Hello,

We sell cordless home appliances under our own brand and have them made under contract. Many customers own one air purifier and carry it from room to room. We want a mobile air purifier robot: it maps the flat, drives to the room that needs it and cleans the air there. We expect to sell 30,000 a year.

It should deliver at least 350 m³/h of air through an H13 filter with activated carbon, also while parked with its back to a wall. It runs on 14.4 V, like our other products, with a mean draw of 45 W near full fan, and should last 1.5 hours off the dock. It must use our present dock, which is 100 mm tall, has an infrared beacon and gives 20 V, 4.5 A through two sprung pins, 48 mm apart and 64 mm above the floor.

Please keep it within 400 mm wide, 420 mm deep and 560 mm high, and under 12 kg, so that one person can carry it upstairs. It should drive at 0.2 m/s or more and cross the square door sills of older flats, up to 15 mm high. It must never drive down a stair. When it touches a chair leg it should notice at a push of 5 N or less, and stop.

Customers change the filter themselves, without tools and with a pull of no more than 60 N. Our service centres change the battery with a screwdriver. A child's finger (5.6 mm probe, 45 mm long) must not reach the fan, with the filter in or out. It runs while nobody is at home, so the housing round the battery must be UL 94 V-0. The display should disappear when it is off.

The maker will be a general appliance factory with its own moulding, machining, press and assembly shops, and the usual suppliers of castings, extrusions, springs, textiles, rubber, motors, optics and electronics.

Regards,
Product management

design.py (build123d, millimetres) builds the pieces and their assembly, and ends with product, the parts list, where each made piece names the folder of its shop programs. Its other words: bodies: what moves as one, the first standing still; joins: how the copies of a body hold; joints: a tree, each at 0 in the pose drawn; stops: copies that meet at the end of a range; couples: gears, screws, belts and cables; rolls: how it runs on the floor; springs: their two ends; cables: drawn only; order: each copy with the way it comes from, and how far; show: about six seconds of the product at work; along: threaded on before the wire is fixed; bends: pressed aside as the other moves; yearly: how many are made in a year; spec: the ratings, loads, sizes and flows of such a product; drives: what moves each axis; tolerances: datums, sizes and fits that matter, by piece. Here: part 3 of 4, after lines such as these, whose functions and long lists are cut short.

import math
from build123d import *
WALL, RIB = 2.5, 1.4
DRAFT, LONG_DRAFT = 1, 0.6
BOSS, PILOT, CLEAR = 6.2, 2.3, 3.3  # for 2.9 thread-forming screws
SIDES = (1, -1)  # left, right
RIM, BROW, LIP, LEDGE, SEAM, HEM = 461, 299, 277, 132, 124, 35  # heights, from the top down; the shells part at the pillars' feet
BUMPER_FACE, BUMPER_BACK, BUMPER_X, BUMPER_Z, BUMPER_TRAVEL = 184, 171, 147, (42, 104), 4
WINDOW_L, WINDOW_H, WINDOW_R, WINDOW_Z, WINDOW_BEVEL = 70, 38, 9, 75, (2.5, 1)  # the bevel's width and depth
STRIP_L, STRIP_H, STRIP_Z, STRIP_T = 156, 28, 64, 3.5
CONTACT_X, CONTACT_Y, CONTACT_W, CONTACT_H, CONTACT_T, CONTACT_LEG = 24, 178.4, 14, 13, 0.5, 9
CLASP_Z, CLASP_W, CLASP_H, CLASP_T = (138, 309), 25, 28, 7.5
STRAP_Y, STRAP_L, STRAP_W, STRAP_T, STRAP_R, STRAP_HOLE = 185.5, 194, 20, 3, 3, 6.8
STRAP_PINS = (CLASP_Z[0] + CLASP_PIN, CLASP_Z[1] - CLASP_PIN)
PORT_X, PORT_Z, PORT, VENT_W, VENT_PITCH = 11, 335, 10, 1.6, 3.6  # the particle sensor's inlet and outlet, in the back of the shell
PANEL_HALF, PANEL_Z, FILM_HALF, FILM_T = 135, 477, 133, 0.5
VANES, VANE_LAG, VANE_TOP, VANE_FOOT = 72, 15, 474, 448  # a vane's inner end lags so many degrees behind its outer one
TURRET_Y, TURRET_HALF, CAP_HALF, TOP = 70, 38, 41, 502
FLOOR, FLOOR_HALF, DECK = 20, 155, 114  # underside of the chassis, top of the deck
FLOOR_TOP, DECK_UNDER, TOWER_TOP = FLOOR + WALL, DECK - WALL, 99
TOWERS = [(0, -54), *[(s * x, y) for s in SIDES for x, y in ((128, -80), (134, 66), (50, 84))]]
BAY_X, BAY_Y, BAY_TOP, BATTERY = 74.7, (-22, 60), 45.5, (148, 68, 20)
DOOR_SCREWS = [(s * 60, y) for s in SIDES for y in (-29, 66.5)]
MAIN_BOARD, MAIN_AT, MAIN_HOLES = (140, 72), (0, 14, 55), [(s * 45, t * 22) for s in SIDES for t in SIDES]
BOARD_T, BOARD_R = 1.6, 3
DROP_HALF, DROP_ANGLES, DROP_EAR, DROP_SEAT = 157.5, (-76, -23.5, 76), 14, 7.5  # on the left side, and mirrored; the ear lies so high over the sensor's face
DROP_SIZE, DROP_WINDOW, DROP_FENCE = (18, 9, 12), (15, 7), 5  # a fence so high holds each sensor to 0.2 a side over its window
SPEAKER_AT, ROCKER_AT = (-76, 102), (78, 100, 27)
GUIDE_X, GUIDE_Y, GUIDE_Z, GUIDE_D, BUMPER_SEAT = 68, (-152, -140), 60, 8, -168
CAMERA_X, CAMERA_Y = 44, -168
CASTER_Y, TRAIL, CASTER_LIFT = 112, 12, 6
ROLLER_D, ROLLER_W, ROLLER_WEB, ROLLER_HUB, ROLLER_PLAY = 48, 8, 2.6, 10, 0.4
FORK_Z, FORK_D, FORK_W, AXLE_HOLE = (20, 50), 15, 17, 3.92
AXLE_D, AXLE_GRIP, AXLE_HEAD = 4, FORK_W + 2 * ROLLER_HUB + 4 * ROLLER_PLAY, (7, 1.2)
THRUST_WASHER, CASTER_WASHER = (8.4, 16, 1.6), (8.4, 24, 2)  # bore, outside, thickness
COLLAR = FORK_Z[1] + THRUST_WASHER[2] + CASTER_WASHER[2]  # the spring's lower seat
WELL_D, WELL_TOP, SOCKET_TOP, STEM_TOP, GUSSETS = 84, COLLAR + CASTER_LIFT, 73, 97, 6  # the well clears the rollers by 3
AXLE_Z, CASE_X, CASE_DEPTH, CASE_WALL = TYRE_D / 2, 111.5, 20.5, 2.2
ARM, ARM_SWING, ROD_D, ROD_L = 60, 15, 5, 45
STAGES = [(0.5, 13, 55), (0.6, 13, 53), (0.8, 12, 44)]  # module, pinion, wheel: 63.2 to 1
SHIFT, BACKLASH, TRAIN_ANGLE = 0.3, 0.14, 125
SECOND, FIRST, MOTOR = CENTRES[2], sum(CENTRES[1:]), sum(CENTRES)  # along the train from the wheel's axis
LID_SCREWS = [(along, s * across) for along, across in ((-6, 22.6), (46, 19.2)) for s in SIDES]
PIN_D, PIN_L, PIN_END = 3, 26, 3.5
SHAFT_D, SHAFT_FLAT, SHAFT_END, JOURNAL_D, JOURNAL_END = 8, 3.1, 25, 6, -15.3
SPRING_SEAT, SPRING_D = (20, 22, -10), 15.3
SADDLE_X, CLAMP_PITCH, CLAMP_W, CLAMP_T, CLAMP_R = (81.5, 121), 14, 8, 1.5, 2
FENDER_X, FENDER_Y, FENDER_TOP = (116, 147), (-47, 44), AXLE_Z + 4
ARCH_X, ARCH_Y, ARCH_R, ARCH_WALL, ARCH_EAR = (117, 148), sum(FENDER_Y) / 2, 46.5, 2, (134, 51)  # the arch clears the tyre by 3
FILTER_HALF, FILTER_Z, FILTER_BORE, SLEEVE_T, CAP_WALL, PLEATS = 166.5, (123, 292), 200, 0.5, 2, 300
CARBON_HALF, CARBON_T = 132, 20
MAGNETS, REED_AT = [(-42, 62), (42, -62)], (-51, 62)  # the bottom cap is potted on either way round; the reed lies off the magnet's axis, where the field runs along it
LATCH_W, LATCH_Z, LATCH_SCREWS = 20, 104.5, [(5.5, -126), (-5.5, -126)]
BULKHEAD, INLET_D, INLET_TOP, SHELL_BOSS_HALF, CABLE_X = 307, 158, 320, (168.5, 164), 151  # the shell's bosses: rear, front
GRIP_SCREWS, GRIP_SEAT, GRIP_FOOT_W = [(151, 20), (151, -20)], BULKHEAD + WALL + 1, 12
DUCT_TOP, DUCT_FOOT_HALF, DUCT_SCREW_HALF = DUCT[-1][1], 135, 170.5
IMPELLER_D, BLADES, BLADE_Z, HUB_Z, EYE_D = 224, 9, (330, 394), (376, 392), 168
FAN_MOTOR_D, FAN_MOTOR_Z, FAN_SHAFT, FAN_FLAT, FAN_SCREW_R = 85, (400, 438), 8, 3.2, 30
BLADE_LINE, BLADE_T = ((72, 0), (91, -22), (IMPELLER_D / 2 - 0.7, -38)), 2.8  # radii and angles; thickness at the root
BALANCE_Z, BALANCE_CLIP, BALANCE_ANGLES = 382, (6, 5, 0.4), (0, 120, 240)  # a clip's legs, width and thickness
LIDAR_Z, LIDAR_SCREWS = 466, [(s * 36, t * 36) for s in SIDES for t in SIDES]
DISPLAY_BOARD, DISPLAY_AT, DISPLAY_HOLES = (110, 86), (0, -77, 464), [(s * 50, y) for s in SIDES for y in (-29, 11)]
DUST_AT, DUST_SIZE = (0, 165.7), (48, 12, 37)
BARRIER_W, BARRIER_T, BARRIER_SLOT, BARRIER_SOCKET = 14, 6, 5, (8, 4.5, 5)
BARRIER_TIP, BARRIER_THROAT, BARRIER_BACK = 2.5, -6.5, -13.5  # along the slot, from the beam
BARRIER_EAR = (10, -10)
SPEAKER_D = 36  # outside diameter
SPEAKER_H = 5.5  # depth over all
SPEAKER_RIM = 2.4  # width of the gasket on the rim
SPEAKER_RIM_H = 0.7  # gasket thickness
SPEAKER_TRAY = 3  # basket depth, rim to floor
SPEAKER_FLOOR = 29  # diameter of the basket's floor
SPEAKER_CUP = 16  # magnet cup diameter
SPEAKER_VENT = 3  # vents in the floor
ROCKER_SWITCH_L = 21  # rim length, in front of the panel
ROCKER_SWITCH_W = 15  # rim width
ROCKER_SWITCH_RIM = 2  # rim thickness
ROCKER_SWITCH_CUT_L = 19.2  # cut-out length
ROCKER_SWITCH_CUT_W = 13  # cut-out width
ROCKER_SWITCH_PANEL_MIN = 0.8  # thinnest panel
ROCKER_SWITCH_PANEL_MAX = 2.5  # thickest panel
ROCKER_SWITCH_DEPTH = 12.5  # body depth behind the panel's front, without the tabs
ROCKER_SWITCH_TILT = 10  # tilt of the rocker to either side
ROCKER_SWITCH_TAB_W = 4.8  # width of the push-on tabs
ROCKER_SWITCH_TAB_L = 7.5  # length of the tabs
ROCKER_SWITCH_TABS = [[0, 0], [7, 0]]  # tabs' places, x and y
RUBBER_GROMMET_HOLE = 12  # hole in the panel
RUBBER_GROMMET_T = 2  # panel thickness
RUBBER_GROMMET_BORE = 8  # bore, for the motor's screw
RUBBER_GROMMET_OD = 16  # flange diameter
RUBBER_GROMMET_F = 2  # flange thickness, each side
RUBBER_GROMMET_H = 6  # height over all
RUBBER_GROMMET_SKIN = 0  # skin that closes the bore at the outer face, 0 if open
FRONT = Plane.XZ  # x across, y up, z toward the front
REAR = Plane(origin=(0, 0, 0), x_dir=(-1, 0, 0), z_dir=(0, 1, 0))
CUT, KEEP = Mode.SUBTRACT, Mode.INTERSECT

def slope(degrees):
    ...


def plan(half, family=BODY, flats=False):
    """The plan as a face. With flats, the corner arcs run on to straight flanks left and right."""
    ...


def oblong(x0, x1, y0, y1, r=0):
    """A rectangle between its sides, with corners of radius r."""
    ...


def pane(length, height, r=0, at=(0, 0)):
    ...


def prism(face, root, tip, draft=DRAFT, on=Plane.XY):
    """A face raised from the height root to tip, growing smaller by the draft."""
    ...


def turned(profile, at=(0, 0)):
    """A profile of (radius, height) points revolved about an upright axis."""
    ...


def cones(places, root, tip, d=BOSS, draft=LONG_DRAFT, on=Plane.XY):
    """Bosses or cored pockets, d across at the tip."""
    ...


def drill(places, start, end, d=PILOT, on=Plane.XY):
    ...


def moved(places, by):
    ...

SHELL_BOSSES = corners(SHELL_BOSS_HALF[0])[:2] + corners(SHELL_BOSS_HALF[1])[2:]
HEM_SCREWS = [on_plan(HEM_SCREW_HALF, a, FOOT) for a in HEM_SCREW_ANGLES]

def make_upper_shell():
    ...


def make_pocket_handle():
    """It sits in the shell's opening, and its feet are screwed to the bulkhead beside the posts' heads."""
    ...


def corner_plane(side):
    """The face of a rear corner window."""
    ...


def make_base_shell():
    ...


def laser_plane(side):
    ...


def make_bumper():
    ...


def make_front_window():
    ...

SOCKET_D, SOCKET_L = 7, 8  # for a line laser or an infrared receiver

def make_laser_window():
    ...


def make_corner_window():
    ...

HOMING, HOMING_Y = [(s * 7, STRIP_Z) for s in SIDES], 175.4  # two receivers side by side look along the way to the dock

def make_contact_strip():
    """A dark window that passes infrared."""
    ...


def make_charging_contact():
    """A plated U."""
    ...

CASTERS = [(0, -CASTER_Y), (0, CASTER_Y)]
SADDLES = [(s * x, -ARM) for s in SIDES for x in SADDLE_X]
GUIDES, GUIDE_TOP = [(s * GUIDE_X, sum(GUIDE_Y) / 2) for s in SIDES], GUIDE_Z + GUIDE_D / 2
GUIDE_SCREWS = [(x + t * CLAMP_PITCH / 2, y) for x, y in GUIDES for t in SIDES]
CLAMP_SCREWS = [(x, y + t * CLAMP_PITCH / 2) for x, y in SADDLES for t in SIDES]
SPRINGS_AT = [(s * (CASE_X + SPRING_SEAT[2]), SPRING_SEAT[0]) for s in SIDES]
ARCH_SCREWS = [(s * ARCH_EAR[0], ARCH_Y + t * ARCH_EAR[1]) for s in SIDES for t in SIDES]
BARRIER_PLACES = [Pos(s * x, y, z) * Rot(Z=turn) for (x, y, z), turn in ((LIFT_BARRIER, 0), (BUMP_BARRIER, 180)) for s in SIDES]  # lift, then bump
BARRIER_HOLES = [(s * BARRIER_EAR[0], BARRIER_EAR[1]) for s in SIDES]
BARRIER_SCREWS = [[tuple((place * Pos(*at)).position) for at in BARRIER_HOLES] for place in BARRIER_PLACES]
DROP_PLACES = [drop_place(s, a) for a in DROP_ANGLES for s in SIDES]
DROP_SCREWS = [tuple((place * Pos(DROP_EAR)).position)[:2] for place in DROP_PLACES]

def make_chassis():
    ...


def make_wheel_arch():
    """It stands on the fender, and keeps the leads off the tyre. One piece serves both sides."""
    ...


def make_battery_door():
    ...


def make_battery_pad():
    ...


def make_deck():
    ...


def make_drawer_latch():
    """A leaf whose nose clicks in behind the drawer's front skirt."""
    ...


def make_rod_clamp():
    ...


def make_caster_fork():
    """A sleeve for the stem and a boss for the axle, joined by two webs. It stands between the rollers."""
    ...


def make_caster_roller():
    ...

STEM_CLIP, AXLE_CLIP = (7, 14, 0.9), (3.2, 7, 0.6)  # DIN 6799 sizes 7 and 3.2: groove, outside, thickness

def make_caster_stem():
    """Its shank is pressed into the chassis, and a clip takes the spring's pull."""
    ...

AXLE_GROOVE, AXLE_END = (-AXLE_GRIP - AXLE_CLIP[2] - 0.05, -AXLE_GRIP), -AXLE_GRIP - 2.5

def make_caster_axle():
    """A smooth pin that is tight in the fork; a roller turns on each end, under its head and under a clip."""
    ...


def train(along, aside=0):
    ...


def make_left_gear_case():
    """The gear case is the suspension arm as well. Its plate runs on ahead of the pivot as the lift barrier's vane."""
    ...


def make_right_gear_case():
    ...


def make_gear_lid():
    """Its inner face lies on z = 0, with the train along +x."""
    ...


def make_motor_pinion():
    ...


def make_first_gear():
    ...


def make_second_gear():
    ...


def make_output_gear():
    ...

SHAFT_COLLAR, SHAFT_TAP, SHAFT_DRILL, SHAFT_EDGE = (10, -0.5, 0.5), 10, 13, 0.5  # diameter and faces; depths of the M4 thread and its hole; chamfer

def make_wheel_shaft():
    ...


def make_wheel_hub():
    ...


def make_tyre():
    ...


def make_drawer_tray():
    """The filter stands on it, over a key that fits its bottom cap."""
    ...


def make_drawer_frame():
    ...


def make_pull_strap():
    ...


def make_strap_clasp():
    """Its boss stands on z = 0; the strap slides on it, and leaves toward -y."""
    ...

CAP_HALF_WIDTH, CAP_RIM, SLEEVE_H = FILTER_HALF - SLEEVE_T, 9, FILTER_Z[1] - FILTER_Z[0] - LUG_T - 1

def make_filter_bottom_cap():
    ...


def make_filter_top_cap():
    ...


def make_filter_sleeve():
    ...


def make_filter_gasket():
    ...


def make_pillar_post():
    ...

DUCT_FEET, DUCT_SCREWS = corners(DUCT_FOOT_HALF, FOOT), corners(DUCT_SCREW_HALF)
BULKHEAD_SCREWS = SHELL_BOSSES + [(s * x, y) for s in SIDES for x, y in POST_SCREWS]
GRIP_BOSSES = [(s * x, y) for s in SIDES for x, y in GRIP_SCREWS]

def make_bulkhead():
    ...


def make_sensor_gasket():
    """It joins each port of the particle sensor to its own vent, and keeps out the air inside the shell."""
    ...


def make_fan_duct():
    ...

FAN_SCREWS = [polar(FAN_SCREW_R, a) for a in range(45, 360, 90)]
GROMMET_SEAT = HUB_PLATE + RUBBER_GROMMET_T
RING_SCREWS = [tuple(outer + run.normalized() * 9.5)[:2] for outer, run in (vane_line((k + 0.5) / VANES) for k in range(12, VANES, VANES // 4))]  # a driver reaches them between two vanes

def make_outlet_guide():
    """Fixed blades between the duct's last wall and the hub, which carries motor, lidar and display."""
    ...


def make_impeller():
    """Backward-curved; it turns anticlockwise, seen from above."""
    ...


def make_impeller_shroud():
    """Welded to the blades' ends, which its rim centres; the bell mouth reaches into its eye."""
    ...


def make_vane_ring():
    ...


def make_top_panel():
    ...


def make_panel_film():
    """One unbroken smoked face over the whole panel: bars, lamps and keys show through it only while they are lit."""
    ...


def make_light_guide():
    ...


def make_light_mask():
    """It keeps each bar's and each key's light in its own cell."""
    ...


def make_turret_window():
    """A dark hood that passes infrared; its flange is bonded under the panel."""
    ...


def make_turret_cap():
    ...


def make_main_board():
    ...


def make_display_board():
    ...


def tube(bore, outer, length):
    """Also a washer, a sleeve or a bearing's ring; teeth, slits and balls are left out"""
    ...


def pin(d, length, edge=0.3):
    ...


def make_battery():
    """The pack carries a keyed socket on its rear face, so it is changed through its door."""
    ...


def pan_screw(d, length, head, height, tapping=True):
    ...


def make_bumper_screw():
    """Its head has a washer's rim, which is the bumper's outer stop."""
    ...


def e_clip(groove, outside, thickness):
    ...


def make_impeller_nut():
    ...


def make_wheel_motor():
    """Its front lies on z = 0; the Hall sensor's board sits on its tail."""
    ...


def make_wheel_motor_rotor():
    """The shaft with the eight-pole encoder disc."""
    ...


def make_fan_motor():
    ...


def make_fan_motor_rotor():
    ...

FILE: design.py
def make_balance_clip():
    """A barbed U of spring steel. It straddles a blade's inner edge with its legs along +x, and spinning presses it further on."""
    (legs, width, t), gap = BALANCE_CLIP, BLADE_T - 2 * (BLADE_Z[1] - BALANCE_Z - BALANCE_CLIP[1] / 2) * slope(LONG_DRAFT)
    with BuildPart() as clip:
        with BuildSketch():
            with Locations((legs, 0)):
                SlotCenterToCenter(2 * legs, gap + 2 * t)
                SlotCenterToCenter(2 * legs, gap, mode=CUT)
            split(bisect_by=Plane.YZ.offset(legs), keep=Keep.BOTTOM)
        extrude(amount=width)
    return clip.part


def make_lidar_base():
    """Bearing, coils, belt and motor of the lidar; its ears lie on z = 0."""
    with BuildPart() as base:
        with BuildSketch():
            RectangleRounded(82, 82, 5)
            with Locations(*LIDAR_SCREWS):
                Circle(CLEAR / 2, mode=CUT)
        extrude(amount=WALL)
        add([turned([(0, 0), (33, 0), (32, -12), (0, -12)]), prism(oblong(20, 68, -14, 14, 13), WALL, -6, 0), turned([(0, -6), (12, -6), (12, -19), (0, -19)], (54, 0))])
        add(prism(pane(12, 8, at=(0, -35)), -3, -9, 0))  # socket
        drill([(0, 0)], -8, WALL, 30.2)
    return base.part


def make_lidar_head():
    with BuildPart() as head:
        add(turned([(0, -7.8), (15, -7.8), (15, WALL + 1), (30, WALL + 1), (30, 27), (28, 29), (0, 29)]))
        drill([(8, 20), (-8, 20)], 23, 32, 11, FRONT)  # sender and receiver
    return head.part


def make_light_barrier():
    """Its slot opens toward +y, and its beam crosses the slot over the origin, at half its thickness."""
    x, y = BARRIER_EAR
    with BuildPart() as barrier:
        add(prism(oblong(-BARRIER_W / 2, BARRIER_W / 2, BARRIER_BACK, BARRIER_TIP, 0.5), 0, BARRIER_T, 0))
        add([prism(pane(2 * x + 7, 7, 3, (0, y)), 0, WALL, 0), prism(pane(*BARRIER_SOCKET[:2], at=(0, y)), BARRIER_T, BARRIER_T + BARRIER_SOCKET[2], 0)])
        add(prism(oblong(-BARRIER_SLOT / 2, BARRIER_SLOT / 2, BARRIER_THROAT, BARRIER_TIP), 0, BARRIER_T, 0), mode=CUT)
        drill(BARRIER_HOLES, 0, WALL, CLEAR)
    return barrier.part

def make_speaker_basket():
    a, b, g = SPEAKER_D / 2 - SPEAKER_RIM - 0.8, SPEAKER_FLOOR / 2, -SPEAKER_RIM_H
    with BuildPart() as basket:
        with BuildSketch(Plane.XZ):  # 0.5 mm sheet, pressed to a tray with a flat rim
            with BuildLine():
                Polyline((0, -SPEAKER_TRAY), (b, -SPEAKER_TRAY), (a, g), (SPEAKER_D / 2, g), (SPEAKER_D / 2, g - 0.5), (a + 0.5, g - 0.5), (b + 0.4, -SPEAKER_TRAY - 0.5), (0, -SPEAKER_TRAY - 0.5), close=True)
            make_face()
        revolve(axis=Axis.Z)
        with PolarLocations((SPEAKER_CUP + SPEAKER_FLOOR) / 4, 6):
            Cylinder(SPEAKER_VENT / 2, 100, mode=Mode.SUBTRACT)
        with Locations((0, 0, -SPEAKER_H)):
            Cylinder(SPEAKER_CUP / 2, SPEAKER_H - SPEAKER_TRAY, align=(Align.CENTER, Align.CENTER, Align.MIN))  # the magnet in its cup
        fillet(basket.edges().group_by(Axis.Z)[0], 0.5)
    return basket.part


def make_speaker_cone():
    a, g, c = SPEAKER_D / 2 - SPEAKER_RIM, -SPEAKER_RIM_H, SPEAKER_CUP * 0.36
    roll, low = 0.07 * SPEAKER_D, -SPEAKER_TRAY + 0.6
    with BuildPart() as cone:
        with BuildSketch(Plane.XZ):  # rim, roll, cone and dome: one curve drawn twice, 0.25 mm apart
            with BuildLine():
                for up in (0, 0.25):
                    Line((a - 0.02, g + up), (a - 0.8, g + up))
                    ThreePointArc((a - 0.8, g + up), (a - 0.8 - roll / 2, g + up + 0.1 * roll), (a - 0.8 - roll, g + up))
                    Line((a - 0.8 - roll, g + up), (c, low + up))
                    ThreePointArc((c, low + up), (c / 2, low + up + 0.19 * c), (0, low + up + 0.25 * c))
                Line((a - 0.02, g), (a - 0.02, g + 0.25))
                Line((0, low + 0.25 * c), (0, low + 0.25 * c + 0.25))
            make_face()
        revolve(axis=Axis.Z)
    return cone.part


def make_speaker_gasket():
    with BuildPart() as gasket:
        Cylinder(SPEAKER_D / 2, SPEAKER_RIM_H, align=(Align.CENTER, Align.CENTER, Align.MAX))
        Cylinder(SPEAKER_D / 2 - SPEAKER_RIM, SPEAKER_RIM_H, align=(Align.CENTER, Align.CENTER, Align.MAX), mode=Mode.SUBTRACT)
    return gasket.part


def make_speaker_terminals():
    wide = (SPEAKER_FLOOR - SPEAKER_CUP) / 2 - 0.6
    with BuildPart() as terminals:
        with Locations((0, -(SPEAKER_FLOOR + SPEAKER_CUP) / 4, -SPEAKER_TRAY - 0.5)):
            Box(SPEAKER_CUP * 0.38, wide, 0.6, align=(Align.CENTER, Align.CENTER, Align.MAX))
        with Locations((-SPEAKER_CUP * 0.1, -(SPEAKER_FLOOR + SPEAKER_CUP) / 4, -SPEAKER_TRAY - 1.1), (SPEAKER_CUP * 0.1, -(SPEAKER_FLOOR + SPEAKER_CUP) / 4, -SPEAKER_TRAY - 1.1)):
            Cylinder(min(wide, SPEAKER_CUP * 0.2) * 0.4, 0.2, align=(Align.CENTER, Align.CENTER, Align.MAX))  # solder
    return terminals.part


def make_rocker_switch_housing():
    with BuildPart() as housing:
        with Locations((0, 0, ROCKER_SWITCH_RIM / 2)):
            Box(ROCKER_SWITCH_L, ROCKER_SWITCH_W, ROCKER_SWITCH_RIM)
        fillet(housing.edges().filter_by(Axis.Z), 1)
        chamfer(housing.faces().sort_by(Axis.Z)[-1].edges(), 0.5)
        with Locations((0, 0, -ROCKER_SWITCH_DEPTH / 2)):
            Box(ROCKER_SWITCH_CUT_L - 0.3, ROCKER_SWITCH_CUT_W - 0.3, ROCKER_SWITCH_DEPTH)
        with BuildSketch(Plane.XZ):  # snap wedges at both ends; their slopes take every panel thickness
            end = ROCKER_SWITCH_CUT_L / 2 - 0.2
            Polygon((end, -ROCKER_SWITCH_PANEL_MIN), (end + 0.75, -ROCKER_SWITCH_PANEL_MAX - 0.4), (end, -ROCKER_SWITCH_DEPTH * 0.65), align=None)
            mirror(about=Plane.YZ)
        extrude(amount=ROCKER_SWITCH_CUT_W * 0.22, both=True)
        with Locations((0, 0, -2.5 - ROCKER_SWITCH_L / 10)):  # well for the rocker
            Box(ROCKER_SWITCH_CUT_L - 2.3, ROCKER_SWITCH_CUT_W - 1.7, ROCKER_SWITCH_L, align=(Align.CENTER, Align.CENTER, Align.MIN), mode=Mode.SUBTRACT)
        with Locations(Location((0, 0, ROCKER_SWITCH_RIM / 2), (90, 0, 0))):
            Cylinder(0.65, ROCKER_SWITCH_CUT_W - 0.8, mode=Mode.SUBTRACT)  # the rocker's pivots snap in here
        with Locations(*[(x, y, -ROCKER_SWITCH_DEPTH - ROCKER_SWITCH_TAB_L / 2) for x, y in ROCKER_SWITCH_TABS]):
            Box(0.8, ROCKER_SWITCH_TAB_W, ROCKER_SWITCH_TAB_L)
        with Locations(*[Location((x, y, -ROCKER_SWITCH_DEPTH - ROCKER_SWITCH_TAB_L * 0.6), (0, 90, 0)) for x, y in ROCKER_SWITCH_TABS]):
            Cylinder(ROCKER_SWITCH_TAB_W / 7, 2, mode=Mode.SUBTRACT)
    return housing.part


def make_rocker_switch_rocker():
    r, slope = ROCKER_SWITCH_CUT_L / 2 - 1.3, math.tan(math.radians(ROCKER_SWITCH_TILT))
    top = ROCKER_SWITCH_RIM / 2 + 0.3  # height of the V's bottom above the pivot
    with BuildPart() as level:
        with BuildSketch(Plane.XZ):
            Circle(r)
            Polygon((0, top), (r, top + r * slope), (r, -2), (-r, -2), (-r, top + r * slope), align=None, mode=Mode.INTERSECT)
        extrude(amount=ROCKER_SWITCH_CUT_W / 2 - 1, both=True)
        with Locations(Location((0, 0, 0), (90, 0, 0))):
            Cylinder(0.6, ROCKER_SWITCH_CUT_W - 0.9)
        with BuildSketch(Plane(Location((0.55 * r, 0, top + 0.55 * r * slope), (0, -ROCKER_SWITCH_TILT, 0)))):
            Rectangle(r * 0.4, 0.6)  # I: on
        extrude(amount=-0.2, mode=Mode.SUBTRACT)
        with BuildSketch(Plane(Location((-0.55 * r, 0, top + 0.55 * r * slope), (0, ROCKER_SWITCH_TILT, 0)))):
            Circle(r * 0.2)  # O: off
            Circle(r * 0.2 - 0.5, mode=Mode.SUBTRACT)
        extrude(amount=-0.2, mode=Mode.SUBTRACT)
    with BuildPart() as rocker:
        with Locations(Location((0, 0, ROCKER_SWITCH_RIM / 2), (0, -ROCKER_SWITCH_TILT, 0))):
            add(level.part)
    return rocker.part


def make_rubber_grommet_grommet():
    with BuildPart() as grommet:
        with Locations((0, 0, RUBBER_GROMMET_F / 2), (0, 0, -RUBBER_GROMMET_T - RUBBER_GROMMET_F / 2)):
            Cylinder(RUBBER_GROMMET_OD / 2, RUBBER_GROMMET_F)
        fillet(grommet.edges(), 0.4 * RUBBER_GROMMET_F)
        with Locations((0, 0, -RUBBER_GROMMET_T / 2)):
            Cylinder(RUBBER_GROMMET_HOLE / 2, RUBBER_GROMMET_T)  # the groove that the panel sits in
        with Locations((0, 0, RUBBER_GROMMET_F - RUBBER_GROMMET_SKIN)):
            Cylinder(RUBBER_GROMMET_BORE / 2, RUBBER_GROMMET_H - RUBBER_GROMMET_SKIN, align=(Align.CENTER, Align.CENTER, Align.MAX), mode=Mode.SUBTRACT)
        rims = grommet.edges().filter_by(GeomType.CIRCLE).filter_by(lambda e: abs(e.radius - RUBBER_GROMMET_BORE / 2) < 0.01).sort_by(Axis.Z)
        fillet(rims[:1] if RUBBER_GROMMET_SKIN else rims, 0.2 * RUBBER_GROMMET_F)
    return grommet.part


def block(length, width, height, r=1):
    with BuildPart() as part:
        with BuildSketch():
            RectangleRounded(length, width, r)
        extrude(amount=height)
    return part.part


def make_drop_sensor():
    with BuildPart() as sensor:
        add([prism(pane(*DROP_SIZE[:2], 1), 0, DROP_SIZE[2], 0), prism(oblong(5, DROP_EAR + 4, -4, 4, 2), DROP_SEAT, DROP_SEAT + WALL, 0)])
        drill([(DROP_EAR, 0)], 0, DROP_SIZE[2], CLEAR)
        drill([(4, 0), (-4, 0)], 0, 2, 4.5)
    return sensor.part


def make_obstacle_camera():
    """Its board lies on z = 0, and it looks along +z."""
    with BuildPart() as camera:
        add([prism(pane(2 * CAMERA_X + 9, 22, 2), 0, -WALL, 0), prism(pane(44, 18, 2), 0, 5, 0), *cones([(0, 0)], 5, 11, 12, 0), prism(pane(12, 5), -WALL, -7, 0)])
        drill([(s * CAMERA_X, 0) for s in SIDES], -WALL, 0, CLEAR)
    return camera.part


def make_particle_sensor():
    with BuildPart() as sensor:
        add(prism(pane(*DUST_SIZE[:2], 1), 0, DUST_SIZE[2], 0))
        add([prism(pane(PORT - 1, PORT - 1, 2, (s * PORT_X, PORT_Z - BULKHEAD - WALL)), DUST_SIZE[1] / 2, 0, 0, REAR) for s in SIDES], mode=CUT)  # air in and out
    return sensor.part


PACK_H = FILTER_Z[1] - FILTER_Z[0] - 2 * CAP_WALL


def make_hepa_pack():
    """Pleated H13 medium, closed to a ring. It is porous and folded from thin sheet, and is drawn as one solid"""
    tips, roots = [plan(half, flats=True).outer_wire() for half in (CAP_HALF_WIDTH - CAP_WALL - 0.5, CARBON_HALF + 3)]
    with BuildPart() as pack:
        with BuildSketch():
            Polygon(*[tuple((tips, roots)[k % 2].position_at(k / (2 * PLEATS)))[:2] for k in range(2 * PLEATS)], align=None)
            add(plan(CARBON_HALF + 1, flats=True), mode=CUT)
        extrude(amount=PACK_H)
    return pack.part


def make_carbon_pack():
    """Five layers of 4 mm pellets in mesh, drawn as one solid"""
    with BuildPart() as pack:
        with BuildSketch():
            add(plan(CARBON_HALF, flats=True))
            add(plan(CARBON_HALF - CARBON_T, flats=True), mode=CUT)
        extrude(amount=PACK_H)
    return pack.part


# ================================================================ places
DOWN = Rot(180, 0, 0)
SPRING_LENGTHS = {"suspension": DECK_UNDER - AXLE_Z - SPRING_SEAT[1], **dict.fromkeys(("front caster", "caster"), SOCKET_TOP - COLLAR), "bumper": GUIDE_Y[0] - 0.1 - BUMPER_SEAT}
# The body stands on the wheel arms' upper stops, and its centre of mass lies just behind the axle. The front caster's spring is short, so it gives way and leaves the weight on the tyres.
# The rear caster only balances it; its long spring yields to a knock, but keeps the body from rearing on a sill or with the drawer out. The wheels' springs keep the tyres down in a dip
CASTER_COIL = (1.4, 13.4, 5)
SPRING_WIRES = {"suspension": (1.2, SPRING_D, 11, 74), "front caster": (*CASTER_COIL, 22), "caster": (*CASTER_COIL, 31.5), "bumper": (0.6, 11.4, 4, 21)}  # wire, outside, active coils, free length


def coil(name):
    """A coil spring is drawn as the room that it takes when fitted"""
    wire, outer, _, _ = SPRING_WIRES[name]
    return tube(outer - 2 * wire, outer, SPRING_LENGTHS[name])


def make_suspension_spring():
    return coil("suspension")


def make_front_caster_spring():
    return coil("front caster")


def make_caster_spring():
    return coil("caster")


def make_bumper_spring():
    return coil("bumper")


def in_module(side, at=(0, 0), z=0, turn=True):
    """A place in a wheel module, with +x along the gear train."""
    place = Plane((side * (CASE_X + z), at[0], AXLE_Z + at[1]), x_dir=(0, side, 0), z_dir=(side, 0, 0)).location
    return place * Rot(Z=(90 + side * (TRAIN_ANGLE - 90)) * turn)


def spots(places, z, turn=Rot()):
    return [Pos(p[0], p[1], z) * turn for p in places]


def facing(way, x, y, z):
    """A place whose z axis points to the rear (1) or to the front (-1), with y up."""
    return Pos(x, y, z) * (REAR if way > 0 else FRONT).location


ROLLER_PLACES = [Pos(x + s * (FORK_W / 2 + ROLLER_PLAY + ROLLER_HUB / 2), y + TRAIL, ROLLER_D / 2) * Rot(Y=90) for x, y in CASTERS for s in SIDES]
AXLE_PLACES = [Pos(x + AXLE_GRIP / 2, y + TRAIL, ROLLER_D / 2) * Rot(Y=90) for x, y in CASTERS]
RECEIVER_PLACES = [corner_plane(s).offset(-WALL).location for s in SIDES] + [facing(1, x, HOMING_Y, z) for x, z in HOMING]
SPEAKER_PLACE = Pos(*SPEAKER_AT, FLOOR_TOP + 1) * Rot(Y=180)
BLADE_ARC = Edge.make_three_point_arc(*[polar(*p) for p in BLADE_LINE])
BALANCE_WAY = (BLADE_ARC.position_at(BALANCE_CLIP[0] / BLADE_ARC.length) - BLADE_ARC.position_at(0)).normalized()
BALANCE_PLACES = [Rot(Z=a) * Plane((BLADE_LINE[0][0], 0, BALANCE_Z), x_dir=BALANCE_WAY, z_dir=(0, 0, 1)).location for a in BALANCE_ANGLES]
LID_Z = -CASE_DEPTH - WALL
SCREWS = {  # the 2.9 x 9.5 screws, by the joint that they make
    "left lid": [in_module(1, train(*p), LID_Z) * DOWN for p in LID_SCREWS],
    "right lid": [in_module(-1, train(*p), LID_Z) * DOWN for p in LID_SCREWS],
    "drop": spots(DROP_SCREWS, HEM + DROP_SEAT + WALL),
    "barrier": [Pos(x, y, z + WALL) for pair in BARRIER_SCREWS for x, y, z in pair],
    "clamp": spots(CLAMP_SCREWS, AXLE_Z + ROD_D / 2 + CLAMP_T),
    "arch": spots(ARCH_SCREWS, FENDER_TOP + WALL),
    "hem": spots(HEM_SCREWS, HEM - WALL, DOWN),
    "bumper guide": spots(GUIDE_SCREWS, GUIDE_TOP + CLAMP_T),
    "camera": [facing(1, s * CAMERA_X, CAMERA_Y + WALL, WINDOW_Z) for s in SIDES],
    "main board": spots(moved(MAIN_HOLES, MAIN_AT), MAIN_AT[2] + BOARD_T),
    "latch": spots(LATCH_SCREWS, LATCH_Z - 1.6, DOWN),
    "shell": spots(SHELL_BOSSES, BULKHEAD + WALL),
    "handle": spots(GRIP_BOSSES, GRIP_SEAT + WALL),
    "duct": spots(DUCT_FEET, BULKHEAD + 2 * WALL),
    "guide": spots(DUCT_SCREWS, DUCT_TOP + WALL),
    "lidar": spots(moved(LIDAR_SCREWS, (0, TURRET_Y)), LIDAR_Z + WALL),
    "display": spots(moved(DISPLAY_HOLES, DISPLAY_AT), DISPLAY_AT[2] + BOARD_T),
    "door": spots(DOOR_SCREWS, FLOOR, DOWN),
}
LONG_SCREWS = {  # 2.9 x 13
    "post foot": spots(BULKHEAD_SCREWS[4:], DECK_UNDER, DOWN),
    "tower": spots(TOWERS, TOWER_TOP - WALL, DOWN),
    "post head": spots(BULKHEAD_SCREWS[4:], BULKHEAD + WALL),
}

if __name__ == "__main__":
    screw, ring_screw, long_screw, clasp_screw = [pan_screw(2.9, length, 5.5, 2.4) for length in (9.5, 9.5, 13, 8)]
    bumper_screw, thrust_washer, caster_washer = make_bumper_screw(), tube(*THRUST_WASHER), tube(*CASTER_WASHER)
    motor_screw, wheel_screw, fan_screw = pan_screw(2.5, 6, 5, 2.1, False), pan_screw(4, 10, 8, 3.1, False), pan_screw(4, 14, 8, 3.1, False)
    large_washer, penny_washer, lock_washer, spring_washer = tube(4.3, 12, 1), tube(4.3, 16, 1.2), tube(4.3, 8, 0.5), tube(2.6, 5.1, 0.6)
    clip, axle_clip = e_clip(*STEM_CLIP), e_clip(*AXLE_CLIP)
    grommet, sleeve = make_rubber_grommet_grommet(), tube(4.3, RUBBER_GROMMET_BORE, RUBBER_GROMMET_H)
    handle, post, clasp, clamp, contact = make_pocket_handle(), make_pillar_post(), make_strap_clasp(), make_rod_clamp(), make_charging_contact()
    laser_window, corner_window, laser, receiver = make_laser_window(), make_corner_window(), pin(SOCKET_D, 14), pin(SOCKET_D, 11)
    lid, first, second, output, pinion = make_gear_lid(), make_first_gear(), make_second_gear(), make_output_gear(), make_motor_pinion()
    shaft, hub, tyre, motor, rotor = make_wheel_shaft(), make_wheel_hub(), make_tyre(), make_wheel_motor(), make_wheel_motor_rotor()
    rings = [tube(8, 10.6, 5), tube(11, 16, 5), tube(6, 8.2, 5), tube(8.6, 13, 5)]
    gear_pin, rod, axle, magnet = pin(PIN_D, PIN_L), pin(ROD_D, ROD_L, 0.5), make_caster_axle(), pin(10, 3, 0.2)
    fork, roller, stem, drop = make_caster_fork(), make_caster_roller(), make_caster_stem(), make_drop_sensor()
    barrier, arch, balance_clip = make_light_barrier(), make_wheel_arch(), make_balance_clip()
    suspension_spring, bumper_spring = make_suspension_spring(), make_bumper_spring()
    assembly = Compound(children=[
        Location() * make_chassis(),  # Chassis-1
        Location() * make_base_shell(),  # Base shell-1
        Location() * make_deck(),  # Deck-1
        Location() * make_upper_shell(),  # Upper shell-1
        *[Rot(Z=a) * handle for a in (0, 180)],  # Pocket handle
        *[Rot(Z=a) * post for a in (0, 180)],  # Pillar post
        *[corner_plane(s).location * corner_window for s in SIDES],  # Corner window
        *[place * Pos(Z=-11) * receiver for place in RECEIVER_PLACES],  # Dock receiver
        Location() * make_contact_strip(),  # Contact strip-1
        *[facing(1, s * CONTACT_X, CONTACT_Y, STRIP_Z) * Rot(Z=90) * contact for s in SIDES],  # Charging contact
        Location() * make_bumper(),  # Bumper-1
        Location() * make_front_window(),  # Front window-1
        facing(-1, 0, CAMERA_Y, WINDOW_Z) * make_obstacle_camera(),  # Obstacle camera-1
        *[laser_plane(s).location * laser_window for s in SIDES],  # Laser window
        *[laser_plane(s).location * Pos(Z=-14) * laser for s in SIDES],  # Line laser
        *[facing(1, s * GUIDE_X, BUMPER_SEAT, GUIDE_Z) * bumper_spring for s in SIDES],  # Bumper spring
        *[facing(1, s * GUIDE_X, GUIDE_Y[1] + 0.1, GUIDE_Z) * bumper_screw for s in SIDES],  # Bumper screw
        in_module(1, turn=False) * make_left_gear_case(),  # Left gear case-1
        in_module(-1, turn=False) * make_right_gear_case(),  # Right gear case-1
        *[in_module(s, z=-CASE_DEPTH) * lid for s in SIDES],  # Gear lid
        *[in_module(s, train(MOTOR), LID_Z) * motor for s in SIDES],  # Wheel motor
        *[in_module(s, train(MOTOR), LID_Z) * rotor for s in SIDES],  # Wheel motor rotor
        *[in_module(s, train(MOTOR, t * 8), -CASE_DEPTH) * spring_washer for s in SIDES for t in SIDES],  # Motor spring washer
        *[in_module(s, train(MOTOR, t * 8), 0.6 - CASE_DEPTH) * motor_screw for s in SIDES for t in SIDES],  # Motor screw
        *[in_module(s, train(MOTOR), 0.5 - CASE_DEPTH) * pinion for s in SIDES],  # Motor pinion
        *[in_module(s, train(FIRST)) * first for s in SIDES],  # First gear
        *[in_module(s, train(SECOND)) * second for s in SIDES],  # Second gear
        *[in_module(s, train(along), PIN_END - PIN_L) * gear_pin for s in SIDES for along in (FIRST, SECOND)],  # Gear pin
        *[in_module(s) * output for s in SIDES],  # Output gear
        *[in_module(s) * shaft for s in SIDES],  # Wheel shaft
        *[in_module(s, z=SHAFT_COLLAR[2]) * rings[0] for s in SIDES],  # Wheel bearing inner ring
        *[in_module(s, z=SHAFT_COLLAR[2]) * rings[1] for s in SIDES],  # Wheel bearing outer ring
        *[in_module(s, z=-CASE_DEPTH) * rings[2] for s in SIDES],  # Lid bearing inner ring
        *[in_module(s, z=-CASE_DEPTH) * rings[3] for s in SIDES],  # Lid bearing outer ring
        *[in_module(s) * hub for s in SIDES],  # Wheel hub
        *[in_module(s) * tyre for s in SIDES],  # Tyre
        *[in_module(s, z=SHAFT_END) * large_washer for s in SIDES],  # Wheel washer
        *[in_module(s, z=SHAFT_END + 1) * lock_washer for s in SIDES],  # Wheel lock washer
        *[in_module(s, z=SHAFT_END + 1.5) * wheel_screw for s in SIDES],  # Wheel screw
        *[in_module(s, (-ARM, 0), sum(SADDLE_X) / 2 - CASE_X - ROD_L / 2) * rod for s in SIDES],  # Pivot rod
        *[place * clamp for place in spots(SADDLES, AXLE_Z + ROD_D / 2, Rot(Z=90)) + spots(GUIDES, GUIDE_TOP)],  # Rod clamp
        *[Pos(Y=ARCH_Y) * Rot(Z=a) * arch for a in (0, 180)],  # Wheel arch
        *[place * suspension_spring for place in spots(SPRINGS_AT, AXLE_Z + SPRING_SEAT[1])],  # Suspension spring
        *[place * stem for place in spots(CASTERS, 0)],  # Caster stem
        *[place * fork for place in spots(CASTERS, 0)],  # Caster fork
        *[place * roller for place in ROLLER_PLACES],  # Caster roller
        *[place * axle for place in AXLE_PLACES],  # Caster axle
        *[place * Pos(Z=AXLE_GROOVE[0] + 0.02) * Rot(Z=180) * axle_clip for place in AXLE_PLACES],  # Axle clip
        *[place * thrust_washer for place in spots(CASTERS, FORK_Z[1])],  # Thrust washer
        *[place * caster_washer for place in spots(CASTERS, COLLAR - CASTER_WASHER[2])],  # Caster washer
        Pos(*CASTERS[0], COLLAR) * make_front_caster_spring(),  # Front caster spring-1
        Pos(*CASTERS[1], COLLAR) * make_caster_spring(),  # Caster spring-1
        *[place * clip for place in spots(CASTERS, STEM_TOP + 0.02, Rot(Z=180))],  # Stem clip
        *[place * barrier for place in BARRIER_PLACES],  # Light barrier
        *[Pos(Z=HEM) * place * drop for place in DROP_PLACES],  # Drop sensor
        SPEAKER_PLACE * make_speaker_basket(),  # Speaker basket-1
        SPEAKER_PLACE * make_speaker_cone(),  # Speaker cone-1
        SPEAKER_PLACE * make_speaker_gasket(),  # Speaker gasket-1
        SPEAKER_PLACE * make_speaker_terminals(),  # Speaker terminals-1
        Pos(*ROCKER_AT) * DOWN * make_rocker_switch_housing(),  # Main switch-1
        Pos(*ROCKER_AT) * DOWN * make_rocker_switch_rocker(),  # Main switch rocker-1
        Pos(0, BAY_Y[0] + 1 + BATTERY[1] / 2, FLOOR_TOP + 1) * make_battery(),  # Battery-1
        Pos(0, BAY_Y[0] + 1 + BATTERY[1] / 2, FLOOR_TOP + 1 + BATTERY[2]) * make_battery_pad(),  # Battery pad-1
        Pos(Z=FLOOR) * make_battery_door(),  # Battery door-1
        Pos(*MAIN_AT) * make_main_board(),  # Main board-1
        Location() * make_drawer_latch(),  # Drawer latch-1
        Pos(*REED_AT, DECK_UNDER - 6) * block(23, 9, 6),  # Filter switch-1
        Location() * make_drawer_tray(),  # Drawer tray-1
        Location() * make_drawer_frame(),  # Drawer frame-1
        facing(1, 0, STRAP_Y, sum(CLASP_Z) / 2) * Rot(Z=90) * make_pull_strap(),  # Pull strap-1
        *[facing(1, 0, STRAP_Y, z) * Rot(Z=a) * clasp for z, a in zip(CLASP_Z, (180, 0))],  # Strap clasp
        *[facing(-1, 0, STRAP_Y - WALL, z) * clasp_screw for z in STRAP_PINS],  # Clasp screw
        Pos(Z=FILTER_Z[0]) * make_filter_bottom_cap(),  # Filter bottom cap-1
        Pos(Z=FILTER_Z[1]) * DOWN * make_filter_top_cap(),  # Filter top cap-1
        Pos(Z=FILTER_Z[0] + CAP_WALL) * make_hepa_pack(),  # HEPA pack-1
        Pos(Z=FILTER_Z[0] + CAP_WALL) * make_carbon_pack(),  # Carbon pack-1
        Pos(Z=FILTER_Z[0] + 0.5) * make_filter_sleeve(),  # Filter sleeve-1
        Pos(Z=FILTER_Z[1]) * make_filter_gasket(),  # Filter gasket-1
        *[place * magnet for place in spots(MAGNETS, FILTER_Z[0] + CAP_WALL)],  # Filter magnet
        Location() * make_bulkhead(),  # Bulkhead-1
        Pos(*DUST_AT, BULKHEAD + WALL) * make_particle_sensor(),  # Particle sensor-1
        facing(1, DUST_AT[0], DUST_AT[1] + DUST_SIZE[1] / 2, PORT_Z) * make_sensor_gasket(),  # Sensor gasket-1
        Location() * make_fan_duct(),  # Fan duct-1
        Location() * make_outlet_guide(),  # Outlet guide-1
        Location() * make_fan_motor(),  # Fan motor-1
        Location() * make_fan_motor_rotor(),  # Fan motor rotor-1
        *[place * grommet for place in spots(FAN_SCREWS, GROMMET_SEAT)],  # Motor grommet
        *[place * sleeve for place in spots(FAN_SCREWS, FAN_MOTOR_Z[1])],  # Grommet sleeve
        *[place * penny_washer for place in spots(FAN_SCREWS, GROMMET_SEAT + RUBBER_GROMMET_F)],  # Fan motor washer
        *[place * lock_washer for place in spots(FAN_SCREWS, GROMMET_SEAT + RUBBER_GROMMET_F + 1.2)],  # Fan lock washer
        *[place * fan_screw for place in spots(FAN_SCREWS, GROMMET_SEAT + RUBBER_GROMMET_F + 1.7)],  # Fan motor screw
        Location() * make_impeller(),  # Impeller-1
        Location() * make_impeller_shroud(),  # Impeller shroud-1
        *[place * balance_clip for place in BALANCE_PLACES],  # Balance clip
        Pos(Z=HUB_Z[0]) * DOWN * tube(6.4, 12, 1.6),  # Impeller washer-1
        Pos(Z=HUB_Z[0] - 1.6) * DOWN * make_impeller_nut(),  # Impeller nut-1
        Location() * make_vane_ring(),  # Vane ring-1
        *[place * ring_screw for place in spots(RING_SCREWS, VANE_FOOT + 2)],  # Ring screw
        Pos(0, TURRET_Y, LIDAR_Z) * make_lidar_base(),  # Lidar base-1
        Pos(0, TURRET_Y, LIDAR_Z) * make_lidar_head(),  # Lidar head-1
        Pos(Y=TURRET_Y) * make_turret_window(),  # Turret window-1
        Pos(Y=TURRET_Y) * make_turret_cap(),  # Turret cap-1
        Pos(*DISPLAY_AT) * make_display_board(),  # Display board-1
        Location() * make_light_mask(),  # Light mask-1

        Location() * make_light_guide(),  # Light guide-1
        Location() * make_top_panel(),  # Top panel-1
        Pos(Z=PANEL_Z - FILM_T) * make_panel_film(),  # Panel film-1
        *[place * screw for places in SCREWS.values() for place in places],  # Screw
        *[place * long_screw for places in LONG_SCREWS.values() for place in places],  # Long screw
    ])


# ================================================================ product
def copies(name, *numbers):
    return [f"{name}-{n}" for n in numbers]


def screws(joint):
    name, table = ("Screw", SCREWS) if joint in SCREWS else ("Long screw", LONG_SCREWS)
    first = 1 + sum(len(table[k]) for k in list(table)[: list(table).index(joint)])
    return copies(name, *range(first, first + len(table[joint])))


def made(material, finish, **more):
    return {"material": material, "finish": finish, **more}


def unit(name, material, finish, grams, **more):
    return {"bought": name, "material": material, "finish": finish, "grams": grams, **more}


def tapped(d, pitch, places, start, end):
    return [{"male": False, "d": d, "pitch": pitch, "from": [*at, start], "to": [*at, end]} for at in places]


WHITE, BLACK, GREY, SMOKED = "#f4f2f2 plastic", "#131417 plastic", "#8d9095 plastic", "#1d2022 plastic"
MADE = {
    "Chassis": made("ABS V0", BLACK), "Base shell": made("ABS V0", WHITE), "Deck": made("ABS V0", WHITE), "Upper shell": made("ABS", WHITE), "Pocket handle": made("ABS", WHITE),
    "Pillar post": made("PP-GF30", BLACK), "Corner window": made("PC", SMOKED), "Contact strip": made("PC", SMOKED), "Charging contact": made("brass C260", "nickel", set=True),
    "Bumper": made("ABS", WHITE), "Front window": made("PC", "#33383a plastic"), "Laser window": made("PC", SMOKED), "Bumper spring": made("stainless steel 304", "stainless steel"),
    "Left gear case": made("ABS", GREY), "Right gear case": made("ABS", GREY), "Gear lid": made("ABS", GREY), "Motor pinion": made("alloy steel 42CrMo4", "steel"),
    "First gear": made("acetal (POM)", "white plastic"), "Second gear": made("PA6-GF30", "#e6dfc4 plastic"), "Output gear": made("acetal (POM)", "white plastic"),
    "Wheel shaft": made("free-cutting steel 11SMnPb30", "steel", threads=tapped(4, 0.7, [(0, 0)], SHAFT_END, SHAFT_END - SHAFT_TAP)),
    "Wheel hub": made("PA6", GREY), "Tyre": made("TPU", "black rubber"), "Wheel arch": made("ABS V0", BLACK), "Rod clamp": made("steel DC01", "zinc steel"), "Suspension spring": made("spring steel", "steel"),
    **dict.fromkeys(("Caster stem", "Caster axle"), made("cold-heading steel C10C", "zinc steel")), "Caster fork": made("PA6", BLACK), "Caster roller": made("acetal (POM)", BLACK),
    **dict.fromkeys(("Front caster spring", "Caster spring"), made("spring steel", "steel")),
    "Battery pad": made("foam", "black foam"), "Battery door": made("ABS V0", BLACK), "Main board": made("FR4", "green"), "Drawer latch": made("acetal (POM)", "white plastic", flexible=True),
    "Drawer tray": made("ABS", WHITE), "Drawer frame": made("ABS", WHITE), "Pull strap": made("leather", "#7d6a55 leather"), "Strap clasp": made("ABS", "#4d4843 plastic"),
    "Filter bottom cap": made("ABS", BLACK), "Filter top cap": made("ABS", BLACK), "Filter sleeve": made("fabric", "#8fbd9f fabric"), "Filter gasket": made("foam", "black foam"),
    "Bulkhead": made("ABS V0", GREY), "Fan duct": made("ABS V0", BLACK), "Outlet guide": made("PP-GF30", BLACK), "Impeller": made("PA6-GF30", GREY), "Impeller shroud": made("PA6-GF30", GREY),
    "Vane ring": made("ABS", "#0b0c0f plastic"), "Turret window": made("PC", "#0b0c0f plastic"), "Turret cap": made("ABS", "#45464a paint"), "Display board": made("FR4", "black"),
    "Light mask": made("ABS", BLACK), "Light guide": made("PC", "#2f5fc4 plastic"), "Top panel": made("PC-ABS", "#24262c plastic"),
    "Panel film": made("PC", "#24262c clear"), "Sensor gasket": made("foam", "black foam"),
}
WHEEL_MOTOR = "brushed DC motor 385, 14.4 V 12 W, 4400 rpm, with Hall encoder and suppression capacitors"
FAN_MOTOR = "brushless fan motor 14.4 V 45 W, 1800 rpm, 85 x 38, with driver for 11 to 22 V, socket, Hall encoder and two ball bearings"
LIDAR = "time-of-flight lidar core 5 V 2 W, 300 rpm, with belt motor, bearing and optical encoder"
ROCKER = "rectangular rocker switch 21 x 15, cut-out 19.2 x 13, 1-pole, 10 A"
SPEAKER = "small loudspeaker 36 x 5.5, 8 ohm, 0.5 W"
BOUGHT = {
    "Screw": {"bought": "TAPPING 2.9x9.5"}, "Ring screw": {"bought": "TAPPING 2.9x9.5", "finish": "blackened steel"},
    "Long screw": {"bought": "TAPPING 2.9x13"}, "Clasp screw": {"bought": "TAPPING 2.9x8"},
    "Bumper screw": unit("washer-head screw for plastics 3.9 x 12, head 12", "steel", "zinc steel", 2.4, threads=[{"male": True, "d": 3.9, "pitch": -1.75, "from": [0, 0, 0], "to": [0, 0, -12]}]),
    "Motor screw": {"bought": "ISO7045 M2.5x6"}, "Wheel screw": {"bought": "ISO7045 M4x10"}, "Fan motor screw": {"bought": "ISO7045 M4x14"},
    "Impeller nut": {"bought": "ISO7040 M6"}, "Impeller washer": {"bought": "ISO7089 M6"}, "Stem clip": {"bought": "DIN6799 7"}, "Filter magnet": {"bought": "MAGNET 10x3"},
    "Gear pin": {"bought": "ISO2338 3x26"}, "Pivot rod": {"bought": "ISO2338 5x45"}, "Axle clip": {"bought": "DIN6799 3.2"},
    "Wheel bearing inner ring": {"bought": "BEARING 688"}, "Wheel bearing outer ring": {"bought": "BEARING 688"},
    "Lid bearing inner ring": {"bought": "BEARING 686"}, "Lid bearing outer ring": {"bought": "BEARING 686"},
    "Thrust washer": unit("ptfe washer M8, 8.4 x 16 x 1.6", "ptfe", "white plastic", 0.5), "Caster washer": unit("large washer ISO 7093 M8", "steel", "zinc steel", 6.2),
    "Wheel washer": unit("large washer ISO 7093 M4", "steel", "zinc steel", 0.8), "Fan motor washer": unit("penny washer 4.3 x 16 x 1.2", "steel", "zinc steel", 1.7),
    **dict.fromkeys(("Wheel lock washer", "Fan lock washer"), unit("serrated lock washer DIN 6798 A4.3", "spring steel", "zinc steel", 0.14)),
    "Motor spring washer": unit("spring washer DIN 127 B2.5", "spring steel", "zinc steel", 0.07), "Grommet sleeve": unit("spacer sleeve 4.3 x 8 x 6", "steel", "zinc steel", 1.6),
    "Motor grommet": unit("rubber grommet for a 12 mm hole, 12 x 8, 2 mm panel", "rubber", "black rubber", 0.95, flexible=True),
    "Wheel motor": unit(WHEEL_MOTOR, "steel", "zinc steel", 80, threads=tapped(2.5, 0.45, [(0, 8), (0, -8)], 0, -3.5)), "Wheel motor rotor": unit(WHEEL_MOTOR, "steel", "steel", 5),
    "Fan motor": unit(FAN_MOTOR, "steel", "zinc steel", 800, threads=tapped(4, 0.7, FAN_SCREWS, FAN_MOTOR_Z[1], FAN_MOTOR_Z[1] - 8)),
    "Fan motor rotor": unit(FAN_MOTOR, "steel", "steel", 32, threads=[{"male": True, "d": 6, "pitch": 1, "from": [0, 0, HUB_Z[0] + 0.5], "to": [0, 0, HUB_Z[0] - 11]}]),
    "Balance clip": unit("balancing clip for fan wheels, spring steel, 0.05 to 1 g", "spring steel", "zinc steel", 0.26, flexible=True),
    "Lidar base": unit(LIDAR, "ABS", BLACK, 105), "Lidar head": unit(LIDAR, "ABS", BLACK, 55),
    "Light barrier": unit("slotted light barrier module 3.3 V 15 mA, slot 5, with Schmitt output and socket", "PC", BLACK, 2),
    "Main switch": unit(ROCKER, "pa66", "black plastic", 3), "Main switch rocker": unit(ROCKER, "pa66", "black plastic", 1),
    "Drop sensor": unit("infrared drop sensor module 3.3 V", "ABS", BLACK, 3), "Dock receiver": unit("infrared dock receiver module 3.3 V", "ABS", BLACK, 1),
    "Obstacle camera": unit("structured-light camera module 5 V 1.5 W", "FR4", BLACK, 16), "Line laser": unit("line laser module 850 nm, class 1, 7 x 14", "brass", "brass", 3),
    "Particle sensor": unit("laser particle sensor PM2.5 with fan, 5 V 0.5 W", "ABS", "#3b6ea5 plastic", 30), "Filter switch": unit("reed switch in a case, 23 x 9 x 6", "ABS", BLACK, 2),
    "Speaker basket": unit(SPEAKER, "zinc steel", "zinc steel", 8.5), "Speaker cone": unit(SPEAKER, "paper or polyester film", "black", 0.26, flexible=True),
    "Speaker gasket": unit(SPEAKER, "grey board", "grey", 0.15), "Speaker terminals": unit(SPEAKER, "epoxy board with solder pads", "green", 0.057),
    "Battery": unit("lithium-ion battery pack 14.4 V 5.2 Ah, eight cells, with protection board, thermistor and socket", "PVC", "#2a6fb5 plastic", 410),
    "HEPA pack": unit("pleated HEPA H13 medium, closed ring", "paper", "white", 420), "Carbon pack": unit("activated carbon in mesh, five layers", "carbon", "black", 1200),
}

UP, BELOW, AHEAD, BEHIND, ACROSS = [0, 0, 1], [0, 0, -1], [0, -1, 0], [0, 1, 0], [1, 0, 0]


def put(names, way=None, travel=40, **more):
    step = {"put": [names] if isinstance(names, str) else names, **more}
    return {**step, "from": list(way), "travel": travel} if way else step


def hinge(name, on, moves, at, axis, **more):
    return {"name": name, "type": "hinge", "on": on, "moves": moves, "at": list(at), "axis": list(axis), **more}


def slide(name, moves, at, axis, travel, **more):
    return {"name": name, "type": "slide", "on": "frame", "moves": moves, "at": list(at), "axis": axis, "range": [0, travel], **more}


bodies, joins, joints, stops, couples, springs, drives, order = {"frame": []}, [], [], [], [], [], [], []
wheels = [["left wheel", "Tyre-1"], ["right wheel", "Tyre-2"]]

for n, side, hand in ((1, 1, "left"), (2, -1, "right")):  # wheel modules
    one, arm = lambda name: f"{name}-{n}", f"{hand} arm"
    case, pins, inward, outward = f"{hand.capitalize()} gear case-1", copies("Gear pin", 2 * n - 1, 2 * n), [-side, 0, 0], [side, 0, 0]
    motor_washers, motor_screws = [copies(name, 2 * n - 1, 2 * n) for name in ("Motor spring washer", "Motor screw")]
    axis_at = lambda along: in_module(side, train(along)).position
    bodies[arm] = [case, *pins, *motor_washers, *motor_screws, *screws(f"{hand} lid"), *map(one, ("Gear lid", "Wheel motor", "Wheel bearing outer ring", "Lid bearing outer ring"))]
    bodies[f"{hand} wheel"] = list(map(one, ("Wheel shaft", "Output gear", "Wheel hub", "Tyre", "Wheel washer", "Wheel lock washer", "Wheel screw", "Wheel bearing inner ring", "Lid bearing inner ring")))
    bodies[f"{hand} second gear"], bodies[f"{hand} first gear"] = [one("Second gear")], [one("First gear")]
    bodies[f"{hand} motor rotor"] = [one("Wheel motor rotor"), one("Motor pinion")]
    joins += [[p, case, "press"] for p in [*pins, one("Wheel bearing outer ring")]] + [[one(a), one(b), how] for a, b, how in (
        ("Lid bearing outer ring", "Gear lid", "press"), ("Wheel bearing inner ring", "Wheel shaft", "press"), ("Lid bearing inner ring", "Wheel shaft", "press"),
        ("Output gear", "Wheel shaft", "press"), ("Wheel hub", "Wheel shaft", "press"), ("Motor pinion", "Wheel motor rotor", "glue"), ("Tyre", "Wheel hub", "overmould"),  # flats carry the torque; the fit and the bond only keep the gears in place
        ("Laser window", "Line laser", "glue"), ("Corner window", "Dock receiver", "glue"))]
    joins += [[one("Laser window"), "Bumper-1", "glue"], [one("Corner window"), "Base shell-1", "glue"], [one("Charging contact"), "Contact strip-1", "stake"],
              [f"Dock receiver-{n + 2}", "Contact strip-1", "glue"], [one("Suspension spring"), "Deck-1", "press"], [one("Filter magnet"), "Filter bottom cap-1", "glue"]]
    joints.append(hinge(f"{hand} suspension", "frame", arm, (side * (CASE_X - 10), -ARM, AXLE_Z), [-1, 0, 0], range=[0, ARM_SWING], lifted=True))
    stops += [{"joint": f"{hand} suspension", "at": at, "between": [case, stop]} for at, stop in ((0, "Deck-1"), (ARM_SWING, "Chassis-1"))]
    joints += [hinge(f"{hand} {name}", arm, f"{hand} {name}", axis_at(along), ACROSS) for name, along in (("wheel", 0), ("second gear", SECOND), ("first gear", FIRST), ("motor rotor", MOTOR))]
    chain = [("wheel", "Output gear"), ("second gear", "Second gear"), ("first gear", "First gear"), ("motor rotor", "Motor pinion")]
    couples += [{"follows": f"{hand} {b}", "drive": f"{hand} {a}", "ratio": -big / small, "between": [one(q), one(p)]} for (a, p), (b, q), (_, small, big) in zip(chain, chain[1:], STAGES[::-1])]
    springs.append({"copy": one("Suspension spring"), "from": [arm, [*SPRINGS_AT[n - 1], AXLE_Z + SPRING_SEAT[1]]], "to": ["frame", [*SPRINGS_AT[n - 1], DECK_UNDER]]})
    springs.append({"copy": one("Bumper spring"), "from": ["bumper", [side * GUIDE_X, BUMPER_SEAT, GUIDE_Z]], "to": ["frame", [side * GUIDE_X, GUIDE_Y[0] - 0.1, GUIDE_Z]]})
    drives.append({"joint": f"{hand} wheel", "by": [one("Wheel motor"), one("Wheel motor rotor")], "rated": 0.5, "peak": 1.8, "speed": 360, "brake": False})
    order += [
        {"group": f"{hand} motor lid", "steps": [
            put(one("Gear lid")), put([one("Lid bearing inner ring"), one("Lid bearing outer ring")], outward, 10), put([one("Wheel motor"), one("Wheel motor rotor")], inward, 15),
            put(motor_washers, outward, 10), put(motor_screws, outward, 10), put(one("Motor pinion"), outward, 10)]},
        {"group": f"{hand} wheel", "steps": [put(one("Wheel hub")), put(one("Tyre"), in_place="poured")]},  # the tyre is injection moulded over the hub
        {"group": f"{hand} module", "steps": [
            put(case), put([one("Wheel bearing inner ring"), one("Wheel bearing outer ring")], inward, 30), put(pins, inward, 30), put(one("Wheel shaft"), inward, 50),
            *[put(one(name), inward, 30) for name in ("Output gear", "Second gear", "First gear")], put(f"@{hand} motor lid", inward, 15), put(screws(f"{hand} lid"), inward, 15),
            put(f"@{hand} wheel", outward, 25), put(one("Wheel washer"), outward, 10), put(one("Wheel lock washer"), outward, 10), put(one("Wheel screw"), outward, 15),
            put(one("Pivot rod"), inward, ROD_L + 5)]}]

for n, (x, y), end, spring in zip((1, 2), CASTERS, ("front", "rear"), ("Front caster spring-1", "Caster spring-1")):  # sprung casters
    one = lambda name: f"{name}-{n}"
    rollers = dict(zip((f"{end} left roller", f"{end} right roller"), copies("Caster roller", 2 * n - 1, 2 * n)))
    (left, right), seat, fork = rollers.values(), f"{end} spring seat", f"{end} fork"
    bodies.update({seat: [one("Caster washer"), one("Thrust washer")], fork: [one("Caster fork"), one("Caster axle"), one("Axle clip")], **{name: [copy] for name, copy in rollers.items()}})
    joins += [[one("Caster axle"), one("Caster fork"), "press"], [one("Caster stem"), "Chassis-1", "press"]]
    joints += [slide(f"{end} caster lift", seat, (x, y, FORK_Z[1]), UP, CASTER_LIFT), hinge(f"{end} swivel", seat, fork, (x, y, sum(FORK_Z) / 2), UP)]
    joints += [hinge(name, fork, name, place.position, ACROSS) for name, place in zip(rollers, ROLLER_PLACES[2 * n - 2:])]
    stops += [{"joint": f"{end} caster lift", "at": 0, "between": [one("Thrust washer"), one("Caster stem")]}, {"joint": f"{end} caster lift", "at": CASTER_LIFT, "between": [one("Caster washer"), "Chassis-1"]}]
    springs.append({"copy": spring, "from": [seat, [x, y, COLLAR]], "to": ["frame", [x, y, SOCKET_TOP]]})
    wheels += [list(pair) for pair in rollers.items()]
    order += [
        {"group": f"{end} axle", "steps": [put(one("Caster axle")), put(left, [-1, 0, 0], 45), put(one("Caster fork"), [-1, 0, 0], 35), put(right, [-1, 0, 0], 20), put(one("Axle clip"), BEHIND, 15)]},
        {"group": f"{end} caster", "steps": [put(one("Caster stem")), put(f"@{end} axle", UP, 105), *[put(copy, UP, 55) for copy in (one("Thrust washer"), one("Caster washer"), spring)]]}]

FILTER = ["Filter bottom cap-1", "Filter top cap-1", "HEPA pack-1", "Carbon pack-1", "Filter sleeve-1", "Filter gasket-1", *copies("Filter magnet", 1, 2)]
BALANCE_CLIPS = copies("Balance clip", 1, 2, 3)
bodies.update({
    "bumper": ["Bumper-1", "Front window-1", "Obstacle camera-1", *screws("camera"), *[f"{name}-{n}" for name in ("Laser window", "Line laser", "Bumper screw") for n in (1, 2)]],
    "drawer": ["Drawer tray-1", "Drawer frame-1", "Pull strap-1", *copies("Strap clasp", 1, 2), *copies("Clasp screw", 1, 2), *FILTER],
    "fan": ["Fan motor rotor-1", "Impeller-1", "Impeller shroud-1", *BALANCE_CLIPS, "Impeller washer-1", "Impeller nut-1"], "lidar": ["Lidar head-1"], "rocker": ["Main switch rocker-1"]})
joints += [
    slide("bumper", "bumper", (0, GUIDE_Y[0], GUIDE_Z), BEHIND, BUMPER_TRAVEL),  # hit at one end, it also yaws within its guides' play
    slide("filter drawer", "drawer", (0, 0, DECK), BEHIND, 345, comes_out=True, holds_by=["Filter gasket-1", "Bulkhead-1"]),  # the latch holds it as well
    hinge("fan", "frame", "fan", (0, 0, FAN_MOTOR_Z[0] + 10), UP), hinge("lidar", "frame", "lidar", (0, TURRET_Y, LIDAR_Z), UP),
    hinge("main switch", "frame", "rocker", (*ROCKER_AT[:2], ROCKER_AT[2] - 1), AHEAD, range=[0, 20], holds_by=["Main switch rocker-1", "Main switch-1"])]
stops += [{"joint": "bumper", "at": 0, "between": ["Bumper screw-1", "Chassis-1"]}, {"joint": "bumper", "at": BUMPER_TRAVEL, "between": ["Bumper-1", "Chassis-1"]},
          {"joint": "filter drawer", "at": 0, "between": ["Drawer tray-1", "Deck-1"]}]
drives += [{"joint": "fan", "by": ["Fan motor-1", "Fan motor rotor-1"], "rated": 0.2, "peak": 0.3, "speed": 10800, "brake": False},
           {"joint": "lidar", "by": ["Lidar base-1", "Lidar head-1"], "rated": 0.005, "peak": 0.01, "speed": 1800, "brake": False}]
joins += [[f"{a}-1", f"{b}-1", how] for a, b, how in (
    ("Front window", "Bumper", "glue"), ("Contact strip", "Base shell", "glue"), ("Speaker gasket", "Chassis", "glue"), ("Main switch", "Chassis", "snap"), ("Battery pad", "Battery", "glue"),
    ("Filter switch", "Deck", "glue"), ("Drawer frame", "Drawer tray", "weld"), ("Filter bottom cap", "Drawer tray", "rests"),
    *[(pack, cap, "glue") for pack in ("HEPA pack", "Carbon pack", "Filter sleeve") for cap in ("Filter bottom cap", "Filter top cap")], ("Filter gasket", "Filter top cap", "glue"),
    ("Particle sensor", "Bulkhead", "glue"), ("Impeller shroud", "Impeller", "weld"), ("Light guide", "Top panel", "glue"), ("Top panel", "Vane ring", "glue"), ("Turret window", "Top panel", "glue"),
    ("Turret cap", "Turret window", "glue"), ("Panel film", "Top panel", "glue"), ("Sensor gasket", "Particle sensor", "glue"))]
joins += [[name, "Impeller-1", "clamp"] for name in BALANCE_CLIPS]
